**Product:** a free-standing, lockable 19-inch server cabinet, 42 units high, with perforated doors, supplied with a starter set of accessories.

**Who and why**
- IT installers fitting out small and medium server rooms. They need servers housed, cooled, powered and locked from one delivery.

**Fit**
- Equipment mounting to IEC 60297: 42 units of 44.45 mm, hole columns 465.1 mm apart, at least 450 mm clear.
- Front-to-back mounting distance adjustable from 650 to 750 mm.
- Cabinets join in rows on a 600 mm pitch.
- Depth at most 1,200 mm over closed doors and handles, keys out.
- Passes upright through a 2,100 mm high doorway.
- Four cable bundles of 80 mm enter from above.

**Loads and handling**
- 1,200 kg of equipment standing; 600 kg while being rolled.
- Stands level on a floor 10 mm out of true.
- At most 170 kg with accessories.

**Air and access**
- Passes front-to-back air for 4 kW of servers at a 15 K rise.
- Perforated areas at least 70% open; a 12.5 mm probe must not enter.
- Doors open at least 110° in a row. Nothing at the rear swings out more than 400 mm from the body.
- Front, rear and sides lock. One person can remove the sides.
- A 100 N pull at a corner of a locked door opens a gap of at most 20 mm.

**Accessories**
- Six free 230 V, 16 A CEE 7/3 outlets.
- Air movement at the top when it gets hot.
- Locked storage for 12 kg of small parts.
- A place at the front to work on a 20 kg unit.
- Cable tidying, and closure of unused openings.

**Safety**
- At most 0.1 ohm from any door, side or mounting rail to the earth point.

**Business**
- 1,000 cabinets a year; a mid-priced product.
- We are a general metal-products firm with forming, machining, joining, cutting and finishing departments. Outside suppliers offer castings, mouldings, extrusions, plating and hardware.

The designer's answer:

## What the brief fixes

Forty-two units take 42 × 44.45 = 1,866.9 mm, so the doorway leaves 233 mm for everything above and below them. The 600 mm pitch leaves under 60 mm a side beside a 482.6 mm panel. I design for 1,350 kg of equipment, to have something in hand over 1,200 kg. With a 150 kg cabinet, four feet carry 375 kg each. If one hangs free, a diagonal pair takes nearly everything, up to 750 kg each.

## Frame and load path

**1. Two welded end frames joined by six bolted channels.** An all-bolted frame would ship flat, but the head is only 36 mm deep, too shallow to space screws against sideways sway. Welding the whole body would lock its distortion into the rail positions. So the ends are welded. Front to back, each channel end has two M6 screws 72 mm apart in 6.6 mm holes, which lets the body be squared in a jig first.

**2. Folded posts of 2 mm DC01.** Each fits in 41 mm of width and 70 mm of depth, leaving 518 mm between posts. The stepped section gives the door a 24 mm face to shut on, and the front lock's cam catches behind the same face. A closed tube would need the step added.

**3. The depth is a sum.** Front post 70, rail spacing 690, cable space 100 and rear post 70 make a 930 mm body.

**4. Depth channels of 2 mm S355, 100 × 39 mm, lipped.** Rails fixed to the posts could not be adjusted. Square holes every 25 mm in the lips let them move. Each rail passes 13,240 N / 4 / 3 = 1,103 N to each channel. With a rear rail at its innermost hole, plain bending is about 252 N·m / 12,100 mm³ = 21 MPa. The load also twists the open section. I estimate 150 MPa in all at the delivered spacing, against the 235 MPa yield of the S235 that the model still has, and this must be tested. In the 75 mm deeper body that the full rail range needs, rails set at 640 mm bend a channel with 234 N·m, against 152 N·m as delivered now. That lifts the estimate to about 231 MPa. In the body as drawn, the innermost hole lifts it to 150 × 252 / 152 = 249 MPa, which is past yield. So the channels must be of S355, which yields at 355 MPa, in either body.

**5. Separate feet and castors.** The full load stands on M10 feet rated at 500 kg, so all four must be set down firmly. For a diagonal pair they must be rated for at least 800 kg, perhaps on thicker studs. The model below still lacks this and my other changes; the feet, their stops, the castors, the outriggers and the floor brackets hold up its release. They sit under the plinths, 14 mm outside the posts, and 6 mm plates lead their load back under the post section. The castors tuck up into the sills. By the usual rule of counting three of the four, at 300 kg each, they roll 900 kg: the cabinet and 750 kg of equipment. Over a bump a diagonal pair may carry nearly everything, so stronger ones are needed.

## Doors that breathe and still lock

**6. Hexagons 9 mm across flats with 1.25 mm webs.** The pattern is (9 / 10.25)² = 77% open. Round holes with the same web reach only 69.9%. The front door has 8,280 holes, or 0.58 m². At 4 kW and 15 K the air flow is 221 l/s, which passes at 0.38 m/s.

**7. One bowed front door.** A perforated 1.2 mm sheet is limp. The bow stands 27 mm proud of the flat edges and stiffens the sheet along its height without bars across the holes. Two end caps and two 18 × 18 × 2 mm tubes make a frame against twist. One cam near mid-height catches behind the post's face.

**8. Two rear leaves.** A single door would swing about 600 mm into the aisle; the leaves need 318 mm. There is no post where they meet, so a cam has nothing to catch. A crank drives two 6 mm rods through 24 mm into the head and sill. One leaf overlaps a lip on the other, so a single handle locks both.

**9. Hinges that float.** Each hinge has 4 mm of upright float. The door rests on whichever knuckle it meets first, so a small error in the 1,560 mm hinge spacing cannot bind it.

## Keeping to 170 kg

**10. Thin skins on a thick frame.** Side panels, roof and door skins are 1.2 mm. In 2 mm sheet, the 3.4 m² of sides and roof alone would add 21 kg and take the estimated 150 kg past the limit. Each side is split into two ribbed panels of about 8 kg, which one person can lift.

## Rails and accessories

**11. Rails of 2 mm galvanised steel,** with 9.5 mm square holes for cage nuts. A stripped thread then costs a nut, not a rail. The front rails stand against the posts, which closes the path for hot air returning beside them.

**12. Accessories on the same hole pattern.** A 3U drawer and a 1U sliding shelf run on ball slides. Four 4U blanking panels close gaps. A 2U organiser and two rear ducts hold cables. Three thermostat-controlled fans stir the top; at about 92 l/s in free air they only assist the servers' own fans.

## How each family is made

At 1,000 a year, dedicated press tools are hard to justify, so the sheet parts are cut flat and folded.

- **Frame parts:** punched or laser-cut, folded, MIG-welded and powder-coated. The sections stay open so that the brake tool can leave them.
- **Door skins:** punched with a hexagon cluster tool, because a cabinet has nearly 17,000 holes. The front field stops at ±212 mm, short of the creases at ±220 mm.
- **Channels, roof, side panels, shelf, fan box:** punched and folded. Flanges stop 1 mm short of the next bend.
- **Rails and ducts:** punched from galvanised sheet and left unpainted, so that the rails' earth leads meet bare metal and the ducts earth through their screws.
- **Brackets, caps, blanking panels, drawer:** laser-cut and folded.
- **Cams, crank, post hinges:** laser-cut S355, zinc-plated; the hinge leaves are curled before plating.
- **Locking rods:** bent S355 wire, zinc-plated.
- **Hinge pins:** cold-headed C10C. **Door tubes:** sawn to length.
- **Bought:** handles, locks, latches, slides, feet, castors, fans, controls, power strip, earth parts and fasteners.

## Order of assembly

1. Weld and coat the end frames; press the clinch nuts into the channels.
2. Join the frames with the channels, square the body and tighten.
3. Fit feet, jam nuts and castors.
4. Fit rails, ducts, cage nuts and frame earth leads.
5. Fit the shelf's rear extensions, then the shelf. Its joining screws go in through ports from inside.
6. Seat the side panels.
7. Fit the two rear blanking panels. Hang the rear leaves, then fit rods and crank with the lock leaf open.
8. Mount the drawer, fan unit, power strip, organiser and the two front blanking panels.
9. Fit the roof and covers, hang the front door, connect the door leads, and test locks and earthing.

## Check against the brief

| Target | Verdict |
|---|---|
| 42U, IEC 60297 | Met: 465.1 mm columns, 451 mm clear |
| 650 to 750 mm mounting distance | Partly missed: with the shelf fitted, 640 to 790 mm in 25 mm steps, but beyond 690 mm the rear ducts come out; the body must be 75 mm deeper to keep them in |
| 600 mm row pitch | Met with the inner side panels removed; a lone cabinet is 607 mm over its side locks. The posts have clearance holes for M5 joining screws; these and their nuts aren't in the model yet and must be supplied |
| 1,200 mm depth | Met: 1,022 mm, or 1,097 mm when deepened |
| 2,100 mm doorway | Met in height: 2,005 mm on castors; the outriggers need a wider doorway |
| Four 80 mm bundles | Partly met: four 100 × 130 mm entries, but the front two lie over the equipment space and need free units at the top; all four must be cut to 100 mm long and sit in a row behind the rear rails, 400 mm of the 518 mm there |
| 1,200 kg standing | Missed if one foot hangs free: a diagonal pair carries 675 kg each, against 500 kg; frame to be tested |
| 600 kg rolling | Castors carry 188 kg each on a flat floor, against 300 kg; missed over a bump, where a diagonal pair may see 375 kg each, or 385 kg with a 170 kg cabinet, so the castors must be rated for at least that and the sills tested |
| 10 mm floor error | Met if the new end stops leave 10 mm of the feet's 15 mm travel; to be checked |
| 170 kg | About 150 kg estimated, 161 kg with the deeper body, floor and added panels, which leaves 9 kg for the stronger feet and castors, floor brackets and outriggers; to be weighed |
| 4 kW at 15 K | To be tested |
| 70% open | Met: 74% of the front field, about 72% of the lock leaf's |
| 12.5 mm probe | Met at the doors: 9 mm holes; missed below, as the cabinet's underside is open and needs a sheet floor, with a split bush to let out the power strip's cord; the 28 × 22 mm rod slots in the sills must be closed at the front and narrowed at the rear |
| 110° opening in a row | Met: over 120° beside a closed neighbour, 180° alone |
| 400 mm rear swing | Met: 318 mm |
| Locks; sides off by one person | Met: front, rear and all four side panels lock; panels about 8 kg |
| 20 mm gap at 100 N | About 16 mm estimated at the front; all doors to be tested |
| Six free outlets | Met: nine, less one for the fans |
| Air movement at the top | Three fans fitted; effect to be tested |
| 12 kg storage, 20 kg work surface | To be tested |
| Cable tidying, closed openings | Cables met: organiser and ducts. The panels close eight units at the front and eight at the rear, so a half-empty cabinet needs more: add three 4U and one 1U at the front, and lower the fan unit by 14 mm to its unit's mark, as it now leaves a strip open below and above it |
| 0.1 ohm | To be tested |
| Mid-price | Not costed |

**Trade-offs and what they need**
- Tucked-in castors make a narrow base. With a wheel swung inward and the mass at mid-height, it tips at atan(184 / 1,022), about 10°. Two people must move it on a level floor. It must roll on removable outriggers; their reach has to be worked out, and they need wider doorways.
- The raised feet clear the floor by only 9 mm when rolling, and they have no end stop. Each needs one that keeps it from leaving its weld nut under load. It must land on the nut, through wider holes in the plinth and the 6 mm plate; on the plinth itself it would end the foot's travel within 7 mm.
- The single front cam leaves the door's corners springy.
- In place, the cabinet must be fixed to the floor or joined to its neighbours. Its floor brackets must come with it.

design.py (build123d, millimetres) builds the pieces and their assembly, and ends with product, the parts list, where each made piece names the folder of its shop programs. Its other words: bodies: what moves as one, the first standing still; joins: how the copies of a body hold; joints: a tree, each at 0 in the pose drawn; stops: copies that meet at the end of a range; loops: pins that close a linkage; cables: drawn only; order: each copy with the way it comes from, and how far; show: about six seconds of the product at work; along: threaded on before the wire is fixed; carries: the load of its use; yearly: how many are made in a year; spec: the ratings, loads, sizes and flows of such a product. Part 1 of 3:

FILE: design.py
from math import cos, degrees, radians, sqrt, tan

from build123d import *


# Sheet and holes
THICK, MEDIUM, THIN = 2, 1.5, 1.2
RELIEF = 1  # a flange stops this far short of the next bend
COLLAR = {4: 1.3, 5: 1.5, 6: 1.5}  # height of a drawn and tapped collar
CLEAR = {4: 4.5, 5: 5.5, 6: 6.6, 10: 11}
CLINCH_HOLE = 8.7  # M6 self-clinching nut
SPRUNG = 0.08  # push-on parts are this much tighter than what they grip
SNAP_GRIP, SNAP_PLAY = THIN + 0.2, 0.4  # snap-in parts leave room for the powder coat

# IEC 60297 rack face
U, UNITS, PANEL_W, PANEL_GAP, COLUMN, RAIL_GAP, SQUARE = 44.45, 42, 482.6, 0.8, 465.1 / 2, 451, 9.5  # 450 clear at the least
HOLE_STEP = 15.875
EAR_SLOT = (10, 7)
EAR_HOLES = {1: HOLE_STEP, 2: 38.1, 3: 28.575, 4: 50.8}  # above and below the middle of a panel of so many units

# Frame; y runs inward from the face of an end frame
WIDTH, HEIGHT, DEPTH, UNDERSIDE, OPENING = 600, 1950, 930, 50, 518
SIDE, INNER, TOP, MID = WIDTH / 2, OPENING / 2, UNDERSIDE + HEIGHT, UNDERSIDE + HEIGHT / 2
POST_D, POST_FACE, POST_RETURN, REBATE = 70, 24, 22, 15
WALL, STEP = INNER + THICK, SIDE - POST_FACE
POST = [(INNER, POST_D), (INNER, REBATE), (STEP, REBATE), (STEP, 0), (SIDE, 0), (SIDE, POST_RETURN)]
KEEPER_W, KEEPER_D, KEEPER_BACK, KEEPER_L, ROD_KEEPER, SILL_KEEPER = 10, 8.8, 1, 48, 12, (28, 22)
SILL_H, HEAD_H, HEAD_HOLE, PLINTH_H, PLINTH_D = 33, 36, 165, 25, 30
PLINTH_SCREW = 175  # these take the brackets that fix the cabinet to a floor
BAYING_Y, BAYING_Z = 13, (150, 850)  # M5 screws join cabinets in a row
FOOT_X, FOOT_Y, CASTOR_X, CASTOR_HOLES, CASTOR_H, WHEEL_D, TRAIL = 265, -14, 202, (54, 32), 78, 50, 18
FOOT_PLATE, FOOT_UP, FOOT_DOWN, FOOT_PITCH = 6, 12, 15, 1.5
CASTOR_PLATE, CASTOR_T, WHEEL_W = (70, 60), 3, 30  # three castors roll the cabinet with 750 kg in it
EARTH_Y, EARTH_Z, DOOR_STUD = 30, 912, (262, 905)

# Depth channels, rails and roof
CHANNEL_L, CHANNEL_H, LIP, LIP_PITCH = DEPTH - 2 * POST_RETURN - 2, 100, 28, 25
LEVELS = [k * (HEIGHT - CHANNEL_H) / 2 for k in (-1, 0, 1)]
LIP_Z = [(CHANNEL_H - LIP) / 2, (LIP - CHANNEL_H) / 2]
LIPS = sorted(level + z for level in LEVELS for z in LIP_Z)
JOINT_Y, TAB_Y, TAB_X, TAB_SLOT, CAM_SLOT = 46, 300, 15, (5, 50), (8, 50)
RAIL_L, RAIL_WEB, RAIL_STEP, RAIL_LIP, RAIL_SCREW = 1940, 62, 21, 22, 32.5
FRONT_RAIL, USABLE_DEPTH = DEPTH / 2 - POST_D, 690  # the front rails stand against the posts, which shuts out the hot air
REAR_RAIL = USABLE_DEPTH - FRONT_RAIL
RAIL_SETTINGS, RAIL_EARTH = [FRONT_RAIL - RAIL_SCREW - i * LIP_PITCH for i in range(13)], 825
DUCT_W, DUCT_Y, DUCT_SCREW, DUCT_LIP = 96, 345, 33, 15  # rear cable ducts
DUCT_WINDOWS, DUCT_WINDOW, DUCT_LIPS = (180, 500, 680), (60, 100), [LIPS[1], LIPS[3], LIPS[4]]
ROOF_W, ROOF_LIP, ROOF_SCREW = 580, 15, (278, 390)
ENTRY, ENTRY_AT, COVER, COVER_SCREW = (100, 130), (205, 305), (116, 164), 74

# Side panels
PANEL_H, PANEL_LIP, TAB_W, TAB_H = LEVELS[2] - CHANNEL_H - 2.5, 11, 44, 9
RIB_L, RIB_W, RIB_H, RIB_Z = 690, 6, 3, 210
LATCH_Y, LATCH_DROP, LATCH_HOLE, BOLT_W, BOLT_TRAVEL = 405, 80, (50, 28), 20, 11
LOCK_DROP, LOCK_D, LOCK_FLATS, LOCK_L = 24, 19, 16, 13.5
EARTH_TAB_Y, EARTH_TAB_DROP = 160, 120  # within reach once the panel's top is tilted out

# Doors; y is negative outside the frame, z is from the frame's middle
DOOR_X, DOOR_Y, DOOR_BACK, DOOR_R, DOOR_OPEN = SIDE - 1, -24, -4, 5, 118
DOOR_H = HEIGHT - PLINTH_H - 3
DOOR_Z, SKIN = (HEIGHT - DOOR_H) / 2, DOOR_Y + THIN
BUMPER, BUMPER_X, BUMPER_DROP, CAP_LIP, CAP_PITCH = 3, 282, 9, 15, 48
CREASE, BOW_R, BOW_ANGLE = 220, 920, 13.5
APEX = DOOR_Y - CREASE * tan(radians(BOW_ANGLE))
BOW_Y = APEX + BOW_R / cos(radians(BOW_ANGLE))
DOOR = [(-DOOR_X, DOOR_BACK), (-DOOR_X, DOOR_Y), (-CREASE, DOOR_Y), (0, APEX), (CREASE, DOOR_Y), (DOOR_X, DOOR_Y), (DOOR_X, DOOR_BACK)]
DOOR_RADII = [DOOR_R, DOOR_R, BOW_R - THIN, DOOR_R, DOOR_R]
MEET, ASTRAGAL = 1.5, 11
STILE, STILE_R, STILE_INSET, STILE_L = 18, 4, 11.3, DOOR_H - 4.4
HINGE_STILE = 240
HEX, WEB = 9, 1.25
PITCH = HEX + WEB
ROW = PITCH * sqrt(3) / 2
FIELD_H, DOOR_FIELD, LEAF_FIELD = 1842, (-212, 212), (24, 247)

# Hinges: at 180 degrees the door's notch meets the leg of the post leaf
PIN_D, EYE, LEAF_T = 6, 3.15, 3
HINGE_X, HINGE_Y, HINGE_Z = DOOR_X - THIN - DOOR_R - EYE, SKIN + LEAF_T + EYE, 780
KNUCKLE, HINGE_H, HINGE_PLATE, HINGE_FOOT, HINGE_SCREW = 46, 86, 32, 96, (288, 36)
HINGE_PLAY, HINGE_FLOAT = 0.25, 4  # a door rests on one knuckle and floats at the other
PIN_HEAD, PIN_GRIP, PIN_TIP, PIN_CHAMFER = (9, 2.5), HINGE_H + 0.5, 4, 0.5
PIN_GROOVE, GROOVE_W, CLIP_T = 5, 0.8, 0.7  # DIN 6799 clip

# Locks
SPINDLE_Z, FRONT_LOCK, REAR_LOCK, SPINDLE_SQUARE = 55, -256, 35, 8
SEAT_W, SEAT_L, SEAT_TOP, SEAT_H, PIVOT, BARREL, LEVER_OUT = 36, 170, 36, 12, -12.5, -88, 30
HANDLE_SCREWS, HANDLE_BOX, HANDLE_BOSS = (22, -22, -122), (18, 50), 20
CAM_W, CAM_T, CAM_REACH, DRAWER_CAM, CAM_Y, CRANK_Y = 18, 3, 34, 20, THICK + 0.5, 12
ROD_D, ROD_Y, THROW, ROD_ENGAGE, JOG_AT, JOG_ANGLE = 6, 5.3, 12, 12, 150, 30
GUIDES, GUIDE_W, GUIDE_SCREW, GUIDE_FOOT, GUIDE_LEG, STANDOFF = [DOOR_Z + z for z in (785, 250, -250, -785)], 30, 13, 22, 14, 8
GUIDE_Y = SKIN + STANDOFF
ROD_EYES, EYE_W, EYE_FOOT = (936, -928), 24, 15  # close to the keepers
ROD_BEND, ROD_TIP, HOOK = 7, 1.5, CRANK_Y + CAM_T + 7
UPPER_ROD = HEIGHT / 2 - POST_FACE + KEEPER_BACK + KEEPER_W / 2 + ROD_ENGAGE - SPINDLE_Z
LOWER_ROD = HEIGHT / 2 - SILL_H + 3 * THICK + ROD_ENGAGE + SPINDLE_Z

# Accessories; y runs inward from the rails' face, z is from the unit's middle
BLANK_LIP, BLANK_INNER = 10, 440
WINDOWS, WINDOW, WINDOW_PITCH = (7, 2), (58, 29), (63, 42)
SLIDE_H, SLIDE_T, SLIDE_WEB, SLIDE_OUTSIDE = 35, 13, 2.5, 222  # room for a 12.7 ball slide, its side float and the paint
DRAWER_D, DRAWER_SLIDE, DRAWER_TRAVEL, DRAWER_SCREWS = 450, 400, 300, (40, 360)
FRONT_W, FRONT_D, TRAY_D, TRAY_H, TRAY_LIFT, PULL_HOLES, PULL_Z = 441, 10, 430, 88, 4, 96, -47
FRONT_Y, TRAY_X = CAM_Y - THICK - LOCK_L, SLIDE_OUTSIDE - THICK - SLIDE_T
SHELF_D, SHELF_H, SHELF_TRAVEL, SHELF_PITCH, SHELF_SLOT, SHELF_SCREWS = 600, 24, 420, 40, (26, 6), (40, 515)
SHELF_X, BRACKET_L, BRACKET_FLANGE, FLANGE_START, BRACKET_SCREWS = TRAY_X, 605, 14, 12, (40, 280)
EXTENSION_L, EXTENSION_SCREWS, EXTENSION_SLOT, PORT_D = 340, (465, 565), (9, CLEAR[4]), 9
SHELF_DEPTHS = [USABLE_DEPTH + i * LIP_PITCH for i in range(-2, 5)]  # the rail spacings that the shelf fits
FAN_W, FAN_D, FAN_SCREWS, FAN_EAR_L = 414, 230, (20, 50, 205), 62
FAN, FAN_H, FAN_HOLES, FAN_PITCH, FAN_Y = 120, 25, 105, 135, 125
FAN_FLOOR, FAN_FACE, FAN_SIDE = (PANEL_GAP - U) / 2, -MEDIUM, FAN_W / 2 - THIN
FAN_STUDS = [(i * FAN_PITCH + s * FAN_HOLES / 2, FAN_Y + s * FAN_HOLES / 2) for i in (-1, 0, 1) for s in (-1, 1)]
FAN_RAISE = HOLE_STEP / 2 + (U - 2 * HOLE_STEP) / 2  # the fan unit sits one hole above a unit's mark
THERMOSTAT, SWITCH_X, SWITCH_D, GLAND_X = (62, 24), 179, 20.2, -20
SOCKET_PITCH, SOCKET_X, SOCKET_D, STRIP_FACE, STRIP_EAR = 45, -15, 41, -5, 2

# Bought parts
CAGE_H, LUG_T, LUG_L, STUD_L, STUD_FLANGE, STANDOFF_TAP = 5.5, 0.8, 22, 10, (13, 1.5), 6
FOOT_L, WELD_NUT_H, JAM_NUT_H = 59, 8, 5
AXLE, RACE = (TRAIL, WHEEL_D / 2 - CASTOR_H), 7
LEVER_W, LEVER_T, LEVER_L, SPINDLE_D = 23, 7, 126, 14
THERMOSTAT_D, SWITCH_L, GLAND_IN, GLAND_OUT = 45, 24, 8, 22
FUSE_X, FUSE_D, FUSE_FLATS, FUSE_L, SWITCH_KEY = -60, 12.8, 11.8, 30, 2
BOX_EARTHS, LID_EARTH = [(20, 205), (45, 205)], (150, 205)
TERMINAL_AT, TERMINAL_H, TERMINAL_FOOT, TERMINAL_STUD = (95, 28), 16, 2, 24
BLADE, BLADE_T, BLADE_L, BLADE_Z, CLIP_L = 6.3, 0.8, 8, 4, 20  # DIN 46244 tab and its receptacle

X, Y, Z, O = Vector(1, 0, 0), Vector(0, 1, 0), Vector(0, 0, 1), [(0, 0)]


def at_x(x):
    return Plane.YZ.offset(x)


def at_y(y):
    return Plane.XZ.offset(-y)


def at_z(z):
    return Plane.XY.offset(z)


def grid(us, vs):
    return [(u, v) for u in us for v in vs]


def both(*sizes):
    return [s * size for size in sizes for s in (-1, 1)]


def spaced(count, pitch):
    return [(i - (count - 1) / 2) * pitch for i in range(count)]


def panel_h(units):
    return units * U - PANEL_GAP


def rounded(corners, radii):
    """Straight lines through the corners, with an arc at each."""
    here = corners[0]
    for p, q, r in zip(corners[1:], corners[2:], radii):
        a, b = (p - here).normalized(), (q - p).normalized()
        reach = r * (b - a).length / (b + a).length
        Line(here, p - a * reach)
        TangentArc(p - a * reach, here := p + b * reach, tangent=a)
    Line(here, corners[-1])


def faces_of(t, corners, radii=None):
    """Corners and radii of both faces of bent sheet; the metal lies to the left of the given corners."""
    near = [Vector(c) for c in corners]
    left = [Z.cross(b - a).normalized() for a, b in zip(near, near[1:])]
    far = [p + (a + b) * t / (1 + a.dot(b)) for p, a, b in zip(near, left[:1] + left, left + left[-1:])]
    bends = [(r, a.cross(b).Z > 0) for r, a, b in zip(radii or [t] * len(left), left, left[1:])]
    return (near, [r + t * outside for r, outside in bends]), (far, [r + t * (not outside) for r, outside in bends])


def fold(plane, t, corners, length, radii=None):
    """Adds a bent section, half of its length to each side of the plane."""
    (near, near_radii), (far, far_radii) = faces_of(t, corners, radii)
    with BuildSketch(plane.offset(-length / 2)) as section:
        with BuildLine():
            rounded(near, near_radii)
            rounded(far, far_radii)
            Line(near[0], far[0])
            Line(near[-1], far[-1])
        make_face()
    extrude(section.sketch, length, dir=plane.z_dir)


def pad(plane, height, places, shape, *sizes, mode=Mode.ADD, taper=0, **how):
    """Extrudes a shape from the plane at each place."""
    with BuildSketch(plane) as shapes:
        with Locations(*places):
            shape(*sizes, **how)
    extrude(shapes.sketch, abs(height), dir=plane.z_dir * height, taper=taper, mode=mode)


def punch(plane, depth, places, shape, *sizes, **how):
    """Cuts a shape at each place, so deep to each side of the plane."""
    pad(plane.offset(-depth), 2 * depth, places, shape, *sizes, mode=Mode.SUBTRACT, **how)


def tap(plane, t, places, d, way=1):
    """Drawn and tapped collars that stand on the plane."""
    pad(plane, way * COLLAR[d], places, Circle, (d + t) / 2)
    punch(plane, t + COLLAR[d], places, Circle, d / 2)


def between(length, t):
    """Length of a flange between two bends."""
    return length - 2 * (2 * t + RELIEF)


def channel(a, b, base, edge):
    """Corners of a U from a to b, with its legs reaching from base to edge."""
    corners = [(a, edge), (a, base), (b, base), (b, edge)]
    return corners if edge > base else corners[::-1]


def swapped(corners):
    return [(v, u) for u, v in corners[::-1]]


def double_d(d, flats):
    Circle(d / 2)
    Rectangle(flats, d, mode=Mode.INTERSECT)


def hexagon(flats, rotation=0):
    RegularPolygon(flats / 2, 6, major_radius=False, rotation=rotation)


# Frame

def make_post():
    with BuildPart() as post:
        fold(Plane.XY, THICK, POST, HEIGHT)
        punch(at_x(INNER), THICK, grid([JOINT_Y], LIPS), Circle, CLEAR[6] / 2)
        punch(at_x(SIDE), THICK, grid([BAYING_Y], both(*BAYING_Z)), Circle, CLEAR[5] / 2)
        tap(at_x(WALL), THICK, grid([EARTH_Y], both(EARTH_Z)), 6)
        tap(at_y(THICK), THICK, [(HINGE_SCREW[0], z + s) for z, s in grid(both(HINGE_Z), both(HINGE_SCREW[1]))], 5, -1)
        punch(at_y(0), KEEPER_D, [(STEP + KEEPER_BACK, CAM_REACH - KEEPER_L / 2 - SPINDLE_Z)], Rectangle, KEEPER_W, KEEPER_L)
    return post.part


def make_head():
    with BuildPart() as head:
        fold(Plane.YZ, THICK, swapped([(max(x - SIDE, -HEAD_H), y) for x, y in POST]), 2 * STEP)
        punch(Plane.XY, POST_D, grid(both(INNER + POST_FACE / 2), [REBATE - THICK + POST_D / 2]), Rectangle, POST_FACE, POST_D)
        punch(at_y(0), KEEPER_D, [(REAR_LOCK, KEEPER_BACK - POST_FACE)], Rectangle, ROD_KEEPER, KEEPER_W)
        punch(at_y(0), THICK, grid(both(HEAD_HOLE), [-POST_FACE / 2]), Circle, CLEAR[4] / 2)
    return head.part


def make_sill():
    with BuildPart() as sill:
        fold(Plane.YZ, THICK, channel(0, POST_D, SILL_H, 0), OPENING)
        holes = [(x + u, POST_D / 2 + v) for x in both(CASTOR_X) for u, v in grid(*[both(s / 2) for s in CASTOR_HOLES])]
        punch(at_z(SILL_H), THICK, holes, Circle, CLEAR[6] / 2)
        punch(at_z(SILL_H), 3 * THICK, [(REAR_LOCK, SILL_KEEPER[1] / 2)], Rectangle, *SILL_KEEPER)
    return sill.part


def make_plinth():
    with BuildPart() as plinth:
        fold(Plane.YZ, THICK, swapped(channel(0, PLINTH_H, -PLINTH_D, 0)), WIDTH)
        punch(Plane.XY, THICK, grid(both(FOOT_X), [FOOT_Y]), Circle, CLEAR[10] / 2)
        punch(at_z(PLINTH_H), THICK, grid(both(CASTOR_X), [FOOT_Y]), Circle, CLEAR[6] / 2)
        tap(at_y(THICK - PLINTH_D), THICK, grid(both(PLINTH_SCREW), [PLINTH_H / 2]), 6, -1)
    return plinth.part


def make_plinth_end():
    """One closes the plinth; another stiffens it beside the foot."""
    with BuildPart() as plate:
        with BuildSketch(Plane.YZ) as outline:
            with Locations(((THICK - PLINTH_D) / 2, PLINTH_H / 2)):
                Rectangle(PLINTH_D - THICK, PLINTH_H - 2 * THICK)
            fillet(outline.vertices().group_by(Axis.X)[0], THICK + RELIEF)
        extrude(amount=THICK / 2, both=True)
    return plate.part


def make_foot_plate():
    """Leads the foot's load back under the whole section of the post."""
    toe, heel, front, neck = FOOT_X - 23, INNER - 1, 2 * THICK - PLINTH_D, 20
    with BuildPart() as plate:
        with BuildSketch() as outline:
            Polygon((toe, front), (SIDE, front), (SIDE, POST_D), (heel, POST_D), (heel, neck), (toe, neck), align=None)
            fillet(outline.vertices(), 3)
        extrude(amount=FOOT_PLATE / 2, both=True)
        punch(Plane.XY, FOOT_PLATE, [(FOOT_X, FOOT_Y)], Circle, CLEAR[10] / 2)
    return plate.part


def make_depth_channel():
    edge, end = CHANNEL_H / 2, DEPTH / 2 - JOINT_Y
    with BuildPart() as beam:
        fold(Plane.XZ, THICK, [(WALL, LIP - edge), (WALL, -edge), (SIDE, -edge), (SIDE, edge), (WALL, edge), (WALL, edge - LIP)], CHANNEL_L)
        punch(at_x(WALL), THICK, grid(both(*RAIL_SETTINGS), LIP_Z), Rectangle, SQUARE, SQUARE)  # M6 cage nuts
        tap(at_x(WALL + THICK), THICK, grid([0, *both(DUCT_Y + DUCT_SCREW)], LIP_Z), 6)  # bare threads earth the leads and the ducts
        punch(Plane.XY, edge, grid([SIDE - TAB_X], both(TAB_Y)), Rectangle, *TAB_SLOT)
        punch(Plane.XY, edge, [(SIDE - TAB_X - (CAM_SLOT[0] - TAB_SLOT[0]) / 2, 0)], Rectangle, *CAM_SLOT)
        punch(at_x(WALL), THICK, grid(both(end), LIP_Z), Circle, CLINCH_HOLE / 2)
        punch(Plane.XY, edge, grid(ROOF_SCREW[:1], both(ROOF_SCREW[1])), Circle, CLINCH_HOLE / 2)
    return beam.part


def make_rail():
    """IEC 60297 post: three square holes in each unit."""
    lip = WALL - RAIL_STEP
    with BuildPart() as rail:
        fold(Plane.XY, THICK, [(RAIL_GAP / 2, 0), (WALL, 0), (WALL, RAIL_WEB), (lip, RAIL_WEB), (lip, RAIL_WEB + RAIL_LIP)], RAIL_L)
        punch(at_y(0), THICK, [(COLUMN, u + z) for u, z in grid(spaced(UNITS, U), spaced(3, HOLE_STEP))], Rectangle, SQUARE, SQUARE)
        punch(at_x(WALL), THICK, grid([RAIL_SCREW], LIPS), Circle, CLEAR[6] / 2)
        tap(at_x(WALL), THICK, grid([RAIL_SCREW], both(RAIL_EARTH)), 6)
        punch(at_x(lip), THICK, grid([RAIL_WEB + RAIL_LIP / 2 + THICK], spaced(UNITS, U)), Circle, CLEAR[6] / 2)
    return rail.part


def make_cable_duct():
    with BuildPart() as duct:
        fold(Plane.XY, THICK, swapped(channel(-DUCT_W / 2, DUCT_W / 2, WALL, WALL - DUCT_LIP)), RAIL_L)
        punch(at_x(WALL), THICK, grid([DUCT_SCREW], LIPS), Circle, CLEAR[6] / 2)
        punch(at_x(WALL), THICK, grid([0], both(*DUCT_WINDOWS)), Rectangle, *DUCT_WINDOW)
        ties = [z + s for z, s in grid(both(*DUCT_WINDOWS), both(DUCT_WINDOW[1] * 0.7))]
        punch(at_x(WALL), THICK, grid(spaced(4, 16), ties), SlotOverall, *SHELF_SLOT, rotation=90)
    return duct.part

def make_roof():
    entries = grid(both(ENTRY_AT[0]), both(ENTRY_AT[1]))
    with BuildPart() as roof:
        fold(Plane.YZ, THIN, channel(-CHANNEL_L / 2, CHANNEL_L / 2, THIN, -ROOF_LIP), OPENING - 8)
        pad(Plane.XY, THIN, O, Rectangle, ROOF_W, between(CHANNEL_L, THIN))
        punch(Plane.XY, THIN, entries, Rectangle, *ENTRY)
        punch(Plane.XY, THIN, grid(both(205, 245), spaced(11, 38)), Rectangle, SQUARE, SQUARE)
        punch(Plane.XY, THIN, grid(*map(both, ROOF_SCREW)), Circle, CLEAR[6] / 2)
        tap(Plane.XY, THIN, [(x, y + s) for x, y in entries for s in both(COVER_SCREW)], 4, -1)
    return roof.part


def make_entry_cover():
    with BuildPart() as cover:
        pad(Plane.XY, THIN, O, RectangleRounded, *COVER, 5)
        punch(Plane.XY, THIN, grid([0], both(COVER_SCREW)), Circle, CLEAR[4] / 2)
    return cover.part


def make_side_panel():
    """The outside lies on x = 0; two tabs stand in the channel below."""
    edge, ribs, latch_z = CHANNEL_L / 2, grid([0], [PANEL_H / 2 + z for z in both(RIB_Z)]), PANEL_H - LATCH_DROP
    with BuildPart() as panel:
        fold(at_z(PANEL_H / 2), THIN, swapped(channel(-edge, edge, 0, WALL - SIDE)), between(PANEL_H, THIN))
        fold(Plane.XZ, THIN, swapped(channel(0, PANEL_H, 0, -PANEL_LIP)), between(CHANNEL_L, THIN))
        for y in both(TAB_Y):
            fold(at_y(y), THIN, [(1 - TAB_X, -TAB_H), (1 - TAB_X, 0), (-PANEL_LIP, 0)], TAB_W)
        for x, mode in ((-THIN, Mode.ADD), (0, Mode.SUBTRACT)):
            pad(at_x(x), -RIB_H, ribs, SlotOverall, RIB_L + 2 * RIB_H, RIB_W + 2 * RIB_H, taper=45, mode=mode)
        punch(Plane.YZ, THIN, grid(both(LATCH_Y), [latch_z]), Rectangle, *LATCH_HOLE)
        punch(Plane.YZ, PANEL_LIP + 1, grid(both(edge), [latch_z]), Rectangle, 8, BOLT_W + 2)
        punch(Plane.YZ, THIN, [(0, PANEL_H - LOCK_DROP)], double_d, LOCK_D + 0.3, LOCK_FLATS + 0.3)
    return panel.part


# Doors

def field(span, solid=()):
    """Rows of hexagons as (z, [x, ...]), clear of the solid patches (x, z, width, height)."""
    count, rows = int((span[1] - span[0] + WEB) / PITCH - 0.5), int((FIELD_H - HEX) / ROW) + 1
    free = lambda x, z: all(abs(x - a) > (w + HEX) / 2 or abs(z - b) > (h + HEX) / 2 for a, b, w, h in solid)
    return [(DOOR_Z + z, [x for u in spaced(count, PITCH) if free(x := sum(span) / 2 + u + (-1) ** j * PITCH / 4, DOOR_Z + z)])
            for j, z in enumerate(spaced(rows, ROW))]


def on_flat(x):
    return Pos(x, DOOR_Y, 0)


def on_bow(x):
    return Pos(0, BOW_Y, 0) * Rot(0, 0, degrees(x / BOW_R)) * Pos(0, -BOW_R, 0)


def perforated(skin, span, rows, place):
    """The skin with its field of hexagons, which is a pattern of bands four rows high."""
    left, right = span[0] - WEB, span[1] + WEB
    levels = [rows[0][0] - PITCH, *[z for z, _ in rows[4:-1:4]], rows[-1][0] + PITCH]
    box = lambda low, high: Solid.make_box(right - left, POST_D, high - low, Plane((left, -POST_D, low)))
    with BuildPart() as tool:
        pad(at_y(2 * THIN), 3 * THIN, O, hexagon, HEX, 30)

    def outside(solid, low, high):
        seam = lambda c: min(c.X - left, right - c.X) > -0.01 and low - 0.01 < c.Z < high + 0.01 and min(c.X - left, right - c.X, c.Z - low, high - c.Z) < 0.01
        return Compound([face for face in solid.faces() if not seam(face.center(CenterOf.BOUNDING_BOX))])

    faces, bands = outside(skin - box(levels[0], levels[-1]), levels[0], levels[-1]).faces(), {}
    for low, high in zip(levels, levels[1:]):
        band = (skin & box(low, high)).moved(Pos(0, 0, -low))
        holes = tuple((x, round(z - low, 6)) for z, xs in rows if low <= z <= high for x in xs)
        kind = holes, round(band.volume), round(band.center().Z, 3)
        if kind not in bands:
            bands[kind] = outside(band - [Pos(0, 0, z) * place(x) * tool.part for x, z in holes], 0, high - low)
        faces += bands[kind].moved(Pos(0, 0, low)).faces()
    return Solid(Shell(faces))


def hinge_edge():
    """Notches for the post leaves."""
    punch(at_x(DOOR_X), THIN + DOOR_R, grid([DOOR_Y / 2], both(HINGE_Z)), Rectangle, -DOOR_Y, KNUCKLE + 2 * HINGE_FLOAT)
    punch(at_x(DOOR_X), THIN, grid([DOOR_BACK], both(HINGE_Z)), Rectangle, 12, HINGE_FOOT + 2 * HINGE_FLOAT)


def handle_holes(x):
    punch(at_y(DOOR_Y), THIN, [(x, SPINDLE_Z)], Circle, HANDLE_BOSS / 2 + 0.25)
    punch(at_y(DOOR_Y), THIN, [(x, SPINDLE_Z + BARREL)], Rectangle, *[size + 0.5 for size in HANDLE_BOX])
    punch(at_y(DOOR_Y), THIN, [(x, SPINDLE_Z + z) for z in HANDLE_SCREWS], Circle, CLEAR[4] / 2)


def door_skin():
    with BuildPart() as skin:
        fold(at_z(DOOR_Z), THIN, DOOR, DOOR_H, DOOR_RADII)
        hinge_edge()
        handle_holes(FRONT_LOCK)
    return skin.part


def leaf_skin(lock):
    """The lock leaf shuts on a lip of the other one."""
    corners, radii = channel(MEET, DOOR_X, DOOR_Y, DOOR_BACK), [DOOR_R, DOOR_R]
    if lock:
        corners[0] = (MEET, -BUMPER - THIN)
    else:
        corners, radii = [(-ASTRAGAL, -BUMPER - THIN), (MEET, -BUMPER - THIN), *corners[1:]], [THIN, *radii]
    with BuildPart() as skin:
        fold(at_z(DOOR_Z), THIN, corners, between(DOOR_H, THIN), radii)
        fold(at_x((MEET + DOOR_X) / 2), THIN, swapped(channel(DOOR_Z - DOOR_H / 2, DOOR_Z + DOOR_H / 2, DOOR_Y, DOOR_BACK)),
             DOOR_X - MEET - 2 * (DOOR_R + THIN + RELIEF))
        hinge_edge()
        if lock:
            handle_holes(REAR_LOCK)
        else:
            mirror(about=Plane.YZ, mode=Mode.REPLACE)
    return skin.part


PLAIN_FIELD = (-LEAF_FIELD[1], -LEAF_FIELD[0])
PATCHES = [(REAR_LOCK, SPINDLE_Z + SEAT_TOP - SEAT_L / 2, SEAT_W - 6, SEAT_L - 6), *[(REAR_LOCK + 5, z, GUIDE_W, GUIDE_W) for z in GUIDES]]
DOOR_ROWS, LOCK_ROWS, PLAIN_ROWS = field(DOOR_FIELD), field(LEAF_FIELD, PATCHES), field(PLAIN_FIELD)


def make_front_door():
    return perforated(door_skin(), DOOR_FIELD, DOOR_ROWS, on_bow)


def make_rear_lock_door():
    return perforated(leaf_skin(True), LEAF_FIELD, LOCK_ROWS, on_flat)


def make_rear_plain_door():
    return perforated(leaf_skin(False), PLAIN_FIELD, PLAIN_ROWS, on_flat)


def make_door_cap():
    """Closes an end of the front door, holds its bow and ties its stiles into a frame."""
    _, (inside, radii) = faces_of(THIN, DOOR, DOOR_RADII)
    back = -BUMPER - 2 * MEDIUM - RELIEF
    with BuildPart() as cap:
        with BuildSketch():
            with BuildLine():
                rounded(inside, radii)
                Line(inside[0], inside[-1])
            make_face()
            split(bisect_by=at_y(back))
        extrude(amount=MEDIUM, dir=(0, 0, -1))
        fold(Plane.YZ, MEDIUM, [(-BUMPER, -CAP_LIP), (-BUMPER, 0), (back - 1, 0)], 2 * (BUMPER_X + 6))
        punch(Plane.XY, MEDIUM, grid(spaced(13, CAP_PITCH), [(DOOR_Y + DOOR_BACK) / 2]), Circle, 4 / 2)  # they drain the door and vent its stiles
    return cap.part


def make_stile():
    """Square tube: one along each side of the front door, one in the meeting edge of each rear leaf."""
    with BuildPart() as stile:
        pad(at_z(-STILE_L / 2), STILE_L, O, RectangleRounded, STILE, STILE, STILE_R)
        punch(Plane.XY, STILE_L, O, RectangleRounded, STILE - 2 * THICK, STILE - 2 * THICK, STILE_R - THICK)
    return stile.part


def curl(t, length, turn):
    """Three quarters of a turn round the hinge pin, open toward the angle turn."""
    with BuildSketch(at_z(-length / 2)) as eye:
        with Locations(Pos(HINGE_X, HINGE_Y) * Rot(0, 0, turn - 45)):
            Circle(EYE + t)
            Circle(EYE, mode=Mode.SUBTRACT)
            Rectangle(2 * EYE, 2 * EYE, align=Align.MIN, mode=Mode.SUBTRACT)
    extrude(eye.sketch, length)


def make_post_hinge():
    leg, root = HINGE_X - EYE - THICK, HINGE_X - EYE + THICK + RELIEF
    with BuildPart() as leaf:
        pad(at_y(0), THICK, [(HINGE_SCREW[0], 0)], RectangleRounded, POST_FACE - 2, HINGE_FOOT, 3)
        punch(at_y(0), THICK, [(root - POST_FACE / 2, 0)], Rectangle, POST_FACE, KNUCKLE + 2 * THICK)
        punch(at_y(0), THICK, grid(HINGE_SCREW[:1], both(HINGE_SCREW[1])), Circle, CLEAR[5] / 2)
        fold(Plane.XY, THICK, [(root, 0), (leg, 0), (leg, HINGE_Y)], KNUCKLE)
        curl(THICK, KNUCKLE, 135)
    return leaf.part


def make_door_hinge():
    with BuildPart() as leaf:
        pad(at_y(SKIN), -LEAF_T, [(HINGE_X - HINGE_PLATE / 2, 0)], Rectangle, HINGE_PLATE, HINGE_H)
        curl(LEAF_T, HINGE_H, 225)
        punch(at_y(HINGE_Y), 2 * EYE, [(HINGE_X, 0)], Rectangle, 14, KNUCKLE + HINGE_FLOAT)
    return leaf.part


def make_hinge_pin():
    with BuildPart() as pin:
        pad(Plane.XY, PIN_HEAD[1], O, Circle, PIN_HEAD[0] / 2)
        pad(Plane.XY, -PIN_GRIP - PIN_TIP, O, Circle, PIN_D / 2)
        chamfer([pin.edges().sort_by(Axis.Z)[i] for i in (0, -1)], PIN_CHAMFER)
        pad(at_z(-PIN_GRIP), -GROOVE_W, O, Circle, PIN_D, mode=Mode.SUBTRACT)
        pad(at_z(-PIN_GRIP), -GROOVE_W, O, Circle, PIN_GROOVE / 2)
    return pin.part


def make_cam(reach=CAM_REACH):
    """Sits on the 8 mm square of a lock."""
    with BuildPart() as cam:
        pad(Plane.XY, CAM_T, [((reach - CAM_W / 2) / 2, 0)], SlotOverall, reach + CAM_W / 2, CAM_W)
        punch(Plane.XY, CAM_T, O, Rectangle, SPINDLE_SQUARE + 0.2, SPINDLE_SQUARE + 0.2)
    return cam.part


def make_drawer_cam():
    return make_cam(DRAWER_CAM)


def make_rod_crank():
    """Each rod's hook runs in a slot as the crank turns through 90 degrees."""
    near, far = THROW - 0.2, THROW * sqrt(2) + 0.2
    with BuildPart() as crank:
        pad(Plane.XY, CAM_T, O, SlotOverall, 2 * far + CAM_W, CAM_W, rotation=45)
        punch(Plane.XY, CAM_T, O, Rectangle, SPINDLE_SQUARE + 0.2, SPINDLE_SQUARE + 0.2)
        slots = [Rot(0, 0, a) * Pos((near + far) / 2, 0) for a in (45, 225)]
        punch(Plane.XY, CAM_T, slots, SlotCenterToCenter, far - near, ROD_D + 0.3)
    return crank.part


def rod_path(length):
    jog = THROW / tan(radians(JOG_ANGLE))
    return [(-THROW, HOOK, THROW), (-THROW, ROD_Y, THROW), (-THROW, ROD_Y, JOG_AT), (0, ROD_Y, JOG_AT + jog), (0, ROD_Y, length)]


def make_upper_rod(length=UPPER_ROD):
    with BuildPart() as rod:
        with BuildLine():
            FilletPolyline(*rod_path(length), radius=ROD_BEND)
        with BuildSketch(at_y(HOOK)):
            with Locations((-THROW, THROW)):
                Circle(ROD_D / 2)
        sweep()
        chamfer(rod.faces().filter_by(GeomType.PLANE).edges(), ROD_TIP)
    return rod.part


def make_lower_rod():
    return make_upper_rod(LOWER_ROD)


def make_rod_guide():
    with BuildPart() as guide:
        fold(at_x(GUIDE_SCREW / 2), THICK, [(ROD_Y + 8, GUIDE_LEG), (GUIDE_Y, GUIDE_LEG), (GUIDE_Y, GUIDE_LEG - GUIDE_FOOT)], GUIDE_W)
        punch(at_y(GUIDE_Y), THICK, [(GUIDE_SCREW, 0)], Circle, CLEAR[4] / 2)
        punch(Plane.XY, GUIDE_FOOT, [(0, ROD_Y)], Circle, CLEAR[6] / 2)
    return guide.part


def make_rod_eye():
    with BuildPart() as eye:
        fold(Plane.YZ, THICK, [(SKIN, EYE_FOOT), (SKIN, 0), (ROD_Y + 8, 0)], EYE_W)
        punch(Plane.XY, THICK, [(0, ROD_Y)], Circle, CLEAR[6] / 2)
    return eye.part


def make_lock_plate():
    with BuildPart() as plate:
        pad(Plane.XY, THICK, O, RectangleRounded, 26, 60, 2)
        punch(Plane.XY, THICK, O, Circle, HANDLE_BOSS / 2 + 0.25)
        punch(Plane.XY, THICK, grid([0], HANDLE_SCREWS[:2]), Circle, CLEAR[4] / 2)
    return plate.part


# Accessories, with IEC 60297 ears

def make_blanking_panel(units=4):
    h = panel_h(units)
    with BuildPart() as blank:
        pad(at_y(0), THIN, O, Rectangle, PANEL_W, h)
        punch(at_y(0), THIN, grid([0], both(h / 2)), Rectangle, BLANK_INNER + 2 * THICK, h - between(h, THIN))
        fold(Plane.YZ, THIN, swapped(channel(-h / 2, h / 2, -THIN, BLANK_LIP)), BLANK_INNER)
        punch(at_y(0), THIN, grid(both(COLUMN), both(EAR_HOLES[units])), SlotOverall, *EAR_SLOT)
    return blank.part


def make_cable_organiser():
    with BuildPart() as organiser:
        add(make_blanking_panel(2))
        punch(at_y(0), THIN, grid(*map(spaced, WINDOWS, WINDOW_PITCH)), RectangleRounded, *WINDOW, 3)
    return organiser.part


DRAWER_TOP, TRAY_FLOOR = panel_h(3) / 2, TRAY_LIFT - panel_h(3) / 2
DRAWER_LOCK = DRAWER_TOP - LOCK_DROP
SLIDE_Z = TRAY_FLOOR + TRAY_H / 2


def make_drawer_sleeve():
    """The lock's cam turns up behind the lip at the front of its top."""
    side, front, back, ear_h = SLIDE_OUTSIDE, THICK + RELIEF, DRAWER_D - 2 * THICK - RELIEF, panel_h(3) - 2 * THICK - RELIEF
    with BuildPart() as sleeve:
        fold(at_y((front + back) / 2), THICK, channel(-side, side, DRAWER_TOP, -DRAWER_TOP), back - front)
        fold(at_z(ear_h / 2 - DRAWER_TOP), THICK, [(PANEL_W / 2, 0), (side, 0), (side, BLANK_LIP)], ear_h)
        mirror(about=Plane.YZ)
        fold(Plane.YZ, THICK, [(DRAWER_D, -DRAWER_TOP), (DRAWER_D, DRAWER_TOP), (-THICK, DRAWER_TOP), (-THICK, DRAWER_TOP - BLANK_LIP)], between(2 * side, THICK))
        punch(at_y(0), THICK, grid(both(COLUMN), both(EAR_HOLES[3])), SlotOverall, EAR_SLOT[0] - 1, EAR_SLOT[1])
        punch(Plane.YZ, side, grid(DRAWER_SCREWS, [SLIDE_Z]), Circle, CLEAR[4] / 2)
    return sleeve.part


def make_drawer_tray():
    front, rim = FRONT_Y + THICK, TRAY_FLOOR + TRAY_H
    with BuildPart() as tray:
        fold(at_y(front + TRAY_D / 2), MEDIUM, channel(-TRAY_X, TRAY_X, TRAY_FLOOR, rim), between(TRAY_D, MEDIUM))
        fold(Plane.YZ, MEDIUM, channel(front, front + TRAY_D, TRAY_FLOOR, rim), between(2 * TRAY_X, MEDIUM))
        punch(Plane.YZ, TRAY_X, grid(DRAWER_SCREWS, [SLIDE_Z]), Circle, CLEAR[4] / 2)
        punch(at_y(front), MEDIUM, grid(both(PULL_HOLES / 2), [PULL_Z]), Circle, CLEAR[4] / 2)
    return tray.part


def make_drawer_front():
    with BuildPart() as front:
        fold(Plane.XY, THICK, channel(-FRONT_W / 2, FRONT_W / 2, FRONT_Y, FRONT_Y + FRONT_D), between(panel_h(3), THICK))
        fold(Plane.YZ, THICK, swapped(channel(-DRAWER_TOP, DRAWER_TOP, FRONT_Y, FRONT_Y + FRONT_D)), between(FRONT_W, THICK))
        punch(at_y(FRONT_Y), THICK, grid(both(PULL_HOLES / 2), [PULL_Z]), Circle, CLEAR[4] / 2)
        punch(at_y(FRONT_Y), THICK, [(0, DRAWER_LOCK)], double_d, LOCK_D + 0.3, LOCK_FLATS + 0.3)
    return front.part


def make_shelf():
    top = SHELF_H / 2
    with BuildPart() as shelf:
        fold(at_y(SHELF_D / 2), MEDIUM, channel(-SHELF_X, SHELF_X, top, -top), between(SHELF_D, MEDIUM))
        fold(Plane.YZ, MEDIUM, channel(0, SHELF_D, top, -top), between(2 * SHELF_X, MEDIUM))
        slots = grid(spaced(10, SHELF_PITCH), [SHELF_D / 2 + y for y in spaced(14, SHELF_PITCH)])
        punch(at_z(top), MEDIUM, slots, SlotOverall, *SHELF_SLOT, rotation=90)
        punch(Plane.YZ, SHELF_X, grid(SHELF_SCREWS, [0]), Circle, CLEAR[4] / 2)
        punch(Plane.YZ, SHELF_X, grid(EXTENSION_SCREWS, [0]), Circle, PORT_D / 2)
    return shelf.part


def ear(t, outside, length, holes=HOLE_STEP, slot=(EAR_SLOT[0] - 1, EAR_SLOT[1])):
    fold(Plane.XY, t, [(PANEL_W / 2, 0), (outside, 0), (outside, length)], panel_h(1))
    punch(at_y(0), t, grid([COLUMN], both(holes)), RectangleRounded, *slot, 3)


def flanged(t, base, way, length):
    """Carries an ear's leg on as a channel, with a relief before each flange."""
    edge = panel_h(1) / 2
    fold(at_y((FLANGE_START + length) / 2), t, swapped(channel(-edge, edge, base, base + way * BRACKET_FLANGE)), length - FLANGE_START)
    punch(at_x(base), t, grid([FLANGE_START - t / 2], both(edge)), Rectangle, t, 5 * t)


def make_shelf_bracket():
    """Backs the slide's track over its whole length."""
    with BuildPart() as bracket:
        ear(THICK, SLIDE_OUTSIDE, FLANGE_START)
        flanged(THICK, SLIDE_OUTSIDE, -1, BRACKET_L)
        punch(at_x(SLIDE_OUTSIDE), THICK, grid(BRACKET_SCREWS, [0]), Circle, CLEAR[4] / 2)
        punch(at_x(SLIDE_OUTSIDE), THICK, grid(EXTENSION_SCREWS, [0]), SlotOverall, *EXTENSION_SLOT)
    return bracket.part


def make_shelf_extension():
    """Stays on the rear rail. Its screws go in from inside, through ports in shelf and runner."""
    outside = SLIDE_OUTSIDE + MEDIUM
    with BuildPart() as extension:
        ear(MEDIUM, outside, FLANGE_START)
        flanged(MEDIUM, SLIDE_OUTSIDE, 1, EXTENSION_L)
        tap(at_x(outside), MEDIUM, grid({depth - y for depth, y in grid(SHELF_DEPTHS, EXTENSION_SCREWS)}, [0]), 4)
    return extension.part


def make_fan_ear():
    """Its tall slots take any two holes of a rail with one between them."""
    with BuildPart() as bracket:
        ear(MEDIUM, FAN_W / 2 + MEDIUM, FAN_EAR_L, (HOLE_STEP + FAN_RAISE) / 2, (7, 8.6))
        punch(at_x(FAN_W / 2), MEDIUM, grid(FAN_SCREWS[:2], [0]), Circle, CLEAR[4] / 2)
    return bracket.part


GRILLE = [(x + u, FAN_Y + v) for x in spaced(3, FAN_PITCH) for u, v in grid(spaced(11, 8), both(28))]
GRILLE_SLOT = (50, 5)
TERMINAL_STUDS = [(TERMINAL_AT[0] + x, TERMINAL_AT[1]) for x in both(TERMINAL_STUD)]

def make_fan_box():
    rim, back = -FAN_FLOOR - THIN, FAN_FACE + FAN_D
    with BuildPart() as box:
        fold(at_y(FAN_FACE + FAN_D / 2), THIN, channel(-FAN_SIDE, FAN_SIDE, FAN_FLOOR, rim - 2 * THIN), between(FAN_D, THIN))
        fold(Plane.YZ, THIN, channel(FAN_FACE, back, FAN_FLOOR, rim), between(2 * FAN_SIDE, THIN))
        punch(at_z(FAN_FLOOR), THIN, GRILLE, SlotOverall, *GRILLE_SLOT, rotation=90)
        punch(at_z(FAN_FLOOR), THIN, [*FAN_STUDS, *BOX_EARTHS, *TERMINAL_STUDS], Circle, 4 / 2)
        punch(at_y(FAN_FACE), THIN, O, Rectangle, *THERMOSTAT)
        punch(at_y(FAN_FACE), THIN, [(SWITCH_X, 0)], Circle, SWITCH_D / 2)
        punch(at_y(FAN_FACE), THIN, [(SWITCH_X, SWITCH_D / 2)], Rectangle, SWITCH_KEY + SNAP_PLAY, SWITCH_KEY)
        punch(at_y(back), THIN, [(GLAND_X, 0)], Circle, 12.5 / 2)  # M12 gland
        punch(at_y(back), THIN, [Pos(FUSE_X, 0) * Rot(0, 0, 90)], double_d, FUSE_D, FUSE_FLATS)
        for way in (-1, 1):
            tap(at_x(way * (THIN - FAN_SIDE)), THIN, grid(FAN_SCREWS, [0]), 4, way)
    return box.part


def make_fan_lid():
    with BuildPart() as lid:
        fold(at_y(FAN_FACE + FAN_D / 2), THIN, channel(-FAN_W / 2, FAN_W / 2, -FAN_FLOOR, FAN_FLOOR + 2 * THIN), FAN_D)
        punch(at_z(-FAN_FLOOR), THIN, GRILLE, SlotOverall, *GRILLE_SLOT, rotation=90)
        punch(at_z(-FAN_FLOOR), THIN, [LID_EARTH], Circle, 4 / 2)
        punch(Plane.YZ, FAN_W / 2, grid(FAN_SCREWS, [0]), Circle, CLEAR[4] / 2)
    return lid.part


# Bought parts

def make_screw(d, length, head, height, socket=None):
    with BuildPart() as screw:
        pad(Plane.XY, height, O, Circle, head / 2)
        fillet(screw.edges().sort_by(Axis.Z)[-1], height * 0.7)
        pad(Plane.XY, -length, O, Circle, d / 2)
        if socket:
            punch(at_z(height), height / 2, O, hexagon, socket)
        else:
            punch(at_z(height), height / 2, [Rot(0, 0, 0), Rot(0, 0, 90)], Rectangle, d, d / 5)
    return screw.part


def make_button_screw(d, length):
    return make_screw(d, length, *{4: (7.6, 2.2, 2.5), 5: (9.5, 2.75, 3), 6: (10.5, 3.3, 4)}[d])


def make_flange_bolt(length=10):
    with BuildPart() as bolt:
        pad(Plane.XY, 6.6, O, hexagon, 10)
        pad(Plane.XY, 1.5, O, Circle, 14.2 / 2)
        pad(Plane.XY, -length, O, Circle, 6 / 2)
    return bolt.part


def make_nut(d, flats, height):
    with BuildPart() as nut:
        pad(Plane.XY, height, O, hexagon, flats)
        punch(Plane.XY, height, O, Circle, d / 2)
    return nut.part


def make_round(d, length, bore=0):
    with BuildPart() as piece:
        pad(Plane.XY, length, O, Circle, d / 2)
        if bore:
            punch(Plane.XY, length, O, Circle, bore / 2)
    return piece.part


def make_bumper():
    with BuildPart() as bumper:
        add(make_round(9.5, BUMPER + 0.8))
        fillet(bumper.edges().sort_by(Axis.Z)[-1], BUMPER)
    return bumper.part


def make_earth_stud():
    """Its bare flange is the contact face for the lug."""
    with BuildPart() as stud:
        pad(Plane.XY, -STUD_FLANGE[1], O, Circle, STUD_FLANGE[0] / 2)
        pad(Plane.XY, STUD_L, O, Circle, 6 / 2)
    return stud.part


def make_standoff():
    with BuildPart() as standoff:
        pad(Plane.XY, STANDOFF, O, Circle, 7.1 / 2)
        pad(Plane.XY, 0.8, O, Circle, 8.5 / 2)
        punch(at_z(STANDOFF), STANDOFF_TAP, O, Circle, 4 / 2)
    return standoff.part


def make_clinch_nut():
    with BuildPart() as nut:
        add(make_round(11, 4, 6))
        add(make_round(CLINCH_HOLE, 0.9, 6).moved(Pos(0, 0, -0.9)))
    return nut.part


def make_clip():
    with BuildPart() as clip:
        add(make_round(11, CLIP_T, PIN_GROOVE))
        punch(Plane.XY, CLIP_T, [(-4, 0)], Rectangle, 8, 4.1)
    return clip.part


def make_cage_nut():
    with BuildPart() as nut:
        pad(Plane.XY, CAGE_H, O, Rectangle, 12, 12)
        pad(Plane.XY, -1.4, grid(both(SQUARE / 2 - 0.2), [0]), Rectangle, 0.4, 8)
        punch(Plane.XY, CAGE_H, O, Circle, 6 / 2)
    return nut.part


def make_lug(d):
    with BuildPart() as lug:
        pad(Plane.XY, LUG_T, O, Circle, d)
        pad(Plane.XY, LUG_T, [(LUG_L / 2, 0)], Rectangle, LUG_L, 5)
        pad(at_x(LUG_L), -10, [(0, 2.5)], Circle, 2.4)
        punch(Plane.XY, LUG_T, O, Circle, CLEAR[d] / 2)
    return lug.part


def make_earth_tab():
    """Its foot lies on z = 0 and its blade points along x."""
    with BuildPart() as tab:
        fold(Plane.XZ, BLADE_T, [(-14, 0), (-4, 0), (-4, BLADE_Z), (BLADE_L, BLADE_Z)], BLADE)
        pad(Plane.XY, BLADE_T, [(-14, 0)], RectangleRounded, 16, 14, 2)
    return tab.part


def make_earth_clip():
    middle = [(0, BLADE_Z + BLADE_T / 2)]
    with BuildPart() as clip:
        pad(Plane.YZ, BLADE_L + 2, middle, RectangleRounded, BLADE + 1.4, 3, 1)
        pad(at_x(CLIP_L), BLADE_L + 2 - CLIP_L, middle, Circle, 2.4)
        punch(Plane.YZ, BLADE_L, middle, Rectangle, BLADE, BLADE_T - SPRUNG)
    return clip.part


def make_foot():
    with BuildPart() as foot:
        pad(Plane.XY, 6, O, Circle, 42 / 2)
        pad(at_z(6), 7, O, Circle, 42 / 2, taper=58)
        pad(at_z(13), 6, O, hexagon, 14)
        pad(Plane.XY, FOOT_L, O, Circle, 10 / 2)
    return foot.part


def make_castor_plate():
    with BuildPart() as plate:
        pad(Plane.XY, -CASTOR_T, O, RectangleRounded, *CASTOR_PLATE, 5)
        pad(Plane.XY, -RACE, O, Circle, 18)
        pad(Plane.XY, -2 * RACE, O, Circle, 4)
        pad(at_z(-2 * RACE), -2, O, Circle, 7)
        punch(Plane.XY, CASTOR_T, grid(*[both(s / 2) for s in CASTOR_HOLES]), Circle, CLEAR[6] / 2)
    return plate.part


def make_castor_fork():
    outside = WHEEL_W / 2 + 0.5 + CASTOR_T
    with BuildPart() as fork:
        with BuildSketch(Plane.XZ):
            Polygon((-12, -RACE - 1), (-12, -20), (TRAIL - 5, AXLE[1] - 6), (TRAIL + 7, AXLE[1] - 6), (TRAIL + 7, AXLE[1]), (12, -RACE - 1), align=None)
        extrude(amount=outside, both=True)
        pad(at_z(0.2 - 2 * RACE), -CASTOR_H, O, Rectangle, CASTOR_H, WHEEL_W + 1, mode=Mode.SUBTRACT)
        pad(at_z(-RACE), 0.2 - RACE, O, Circle, 18)
        pad(at_y(outside), 2 * outside, [AXLE], Circle, 4)
        punch(Plane.XY, 2 * RACE, O, Circle, 4.1)
    return fork.part


def make_castor_wheel():
    with BuildPart() as wheel:
        pad(at_y(WHEEL_W / 2), WHEEL_W, [AXLE], Circle, WHEEL_D / 2)
        fillet(wheel.edges().filter_by(GeomType.CIRCLE), 4)
        punch(Plane.XZ, WHEEL_W, [AXLE], Circle, 4.1)
    return wheel.part


def make_handle_seat():
    """The door's outside lies on y = 0 and the spindle on the y axis."""
    with BuildPart() as seat:
        with BuildSketch(Plane.XZ) as outline:
            with Locations((0, SEAT_TOP - SEAT_L / 2)):
                Rectangle(SEAT_W, SEAT_L)
            fillet(outline.vertices().group_by(Axis.Y)[-1], SEAT_W / 2 - 1)
            fillet(outline.vertices().group_by(Axis.Y)[0], 8)
        extrude(amount=SEAT_H)
        fillet(seat.edges().group_by(Axis.Y)[0], 4.5)
        pad(Plane.XZ, -14, [(0, BARREL)], Rectangle, *HANDLE_BOX)
        pad(Plane.XZ, -12, O, Circle, HANDLE_BOSS / 2)
        punch(at_y(-SEAT_H), SEAT_H - 2, O, Circle, LEVER_W / 2 + 1.3)
        punch(at_y(-SEAT_H), LEVER_T / 2, [(0, -LEVER_L / 2)], Rectangle, LEVER_W + 1, LEVER_L + 1)
        punch(Plane.XZ, 14, O, Circle, SPINDLE_D / 2 + 0.1)
        punch(Plane.XZ, 7.5, grid([0], HANDLE_SCREWS), Circle, 4 / 2)
    return seat.part


def shoulder(y):
    """The end of a lock's shaft: an 8 mm square, tapped M6."""
    pad(at_y(y), 0.2 - CAM_T, O, Rectangle, SPINDLE_SQUARE, SPINDLE_SQUARE)
    punch(at_y(y), 8, O, Circle, 6 / 2)


def make_spindle(y):
    with BuildPart() as spindle:
        pad(at_y(-2), -2 - y + DOOR_Y, O, Circle, SPINDLE_D / 2)
        pad(at_y(12.1), -1.5, O, Circle, SPINDLE_D / 2 + 1)
        pad(at_y(-2), -PIVOT - 2, O, Rectangle, 6, 4)
        pad(at_x(-3), 6, [(PIVOT, 0)], Circle, 2)
        pad(at_x(-9), 18, [(PIVOT, 0)], Circle, 1.5)
        shoulder(y - DOOR_Y)
    return spindle.part


def make_handle_lever():
    with BuildPart() as lever:
        pad(at_y(LEVER_T / 2), LEVER_T, [(0, -LEVER_L / 2)], Rectangle, LEVER_W, LEVER_L)
        pad(at_y(LEVER_T / 2), LEVER_T, O, Circle, LEVER_W / 2)
        fillet(lever.edges().group_by(Axis.Y)[0], 1.5)
        punch(at_y(LEVER_T / 2), LEVER_T - 1, O, Rectangle, 6.4, 12)
        punch(Plane.YZ, 9.2, O, Circle, 1.6)
        punch(Plane.XZ, LEVER_T, [(0, BARREL)], Circle, 8.1)
    return lever.part


def keys(y):
    """A key in the barrel whose face is at y, and a spare one on its ring."""
    pad(at_x(-1), 2, [(y - 4, 0)], Rectangle, 10, 8)
    pad(at_x(-1), 2, [(y - 17, 0)], Circle, 11)
    pad(at_x(-1), 2, [(y - 23, -26)], Circle, 11)
    pad(at_x(-1), 2, [(y - 23, -48)], Rectangle, 7, 30)
    with Locations(Pos(0, y - 23, -10) * Rot(90, 0, 0)):
        Torus(11, 0.8)


def make_handle_barrel():
    with BuildPart() as barrel:
        pad(at_y(LEVER_T / 2), LEVER_T, O, Circle, 8)
        pad(at_y(-LEVER_T / 2), 1, O, Circle, 9)
        keys(-LEVER_T / 2 - 1)
    return barrel.part


def make_lock_body():
    with BuildPart() as body:
        pad(Plane.XZ, 3, O, Circle, 23 / 2, taper=30)
        pad(Plane.XZ, 0.5 - LOCK_L, O, double_d, LOCK_D, LOCK_FLATS)
        punch(Plane.XZ, LOCK_L, O, Circle, 6.1)
    return body.part


def make_lock_plug(keyed=False):
    with BuildPart() as plug:
        pad(at_y(LOCK_L), LOCK_L + 3, O, Circle, 6)
        pad(at_y(-3), 0.5, O, Circle, 7.5)
        shoulder(LOCK_L)
        if keyed:
            keys(-3.5)
        else:
            punch(at_y(-3.5), 4, O, Rectangle, 2, 8)
    return plug.part


def make_latch_body():
    length, width = LATCH_HOLE
    with BuildPart() as body:
        pad(Plane.XZ, 1.5, O, RectangleRounded, length + 6, width + 6, 2)
        pad(Plane.XZ, -13, O, Rectangle, length - SNAP_PLAY, width - SNAP_PLAY)
        pad(at_y(SNAP_GRIP), -2, grid([0], both(width / 2)), Rectangle, 12, 0.8)
        punch(Plane.XZ, 3, O, Rectangle, 30, 16)
        punch(Plane.YZ, length, [(6.55, 0)], Rectangle, 7.9, BOLT_W + 0.4)
    return body.part
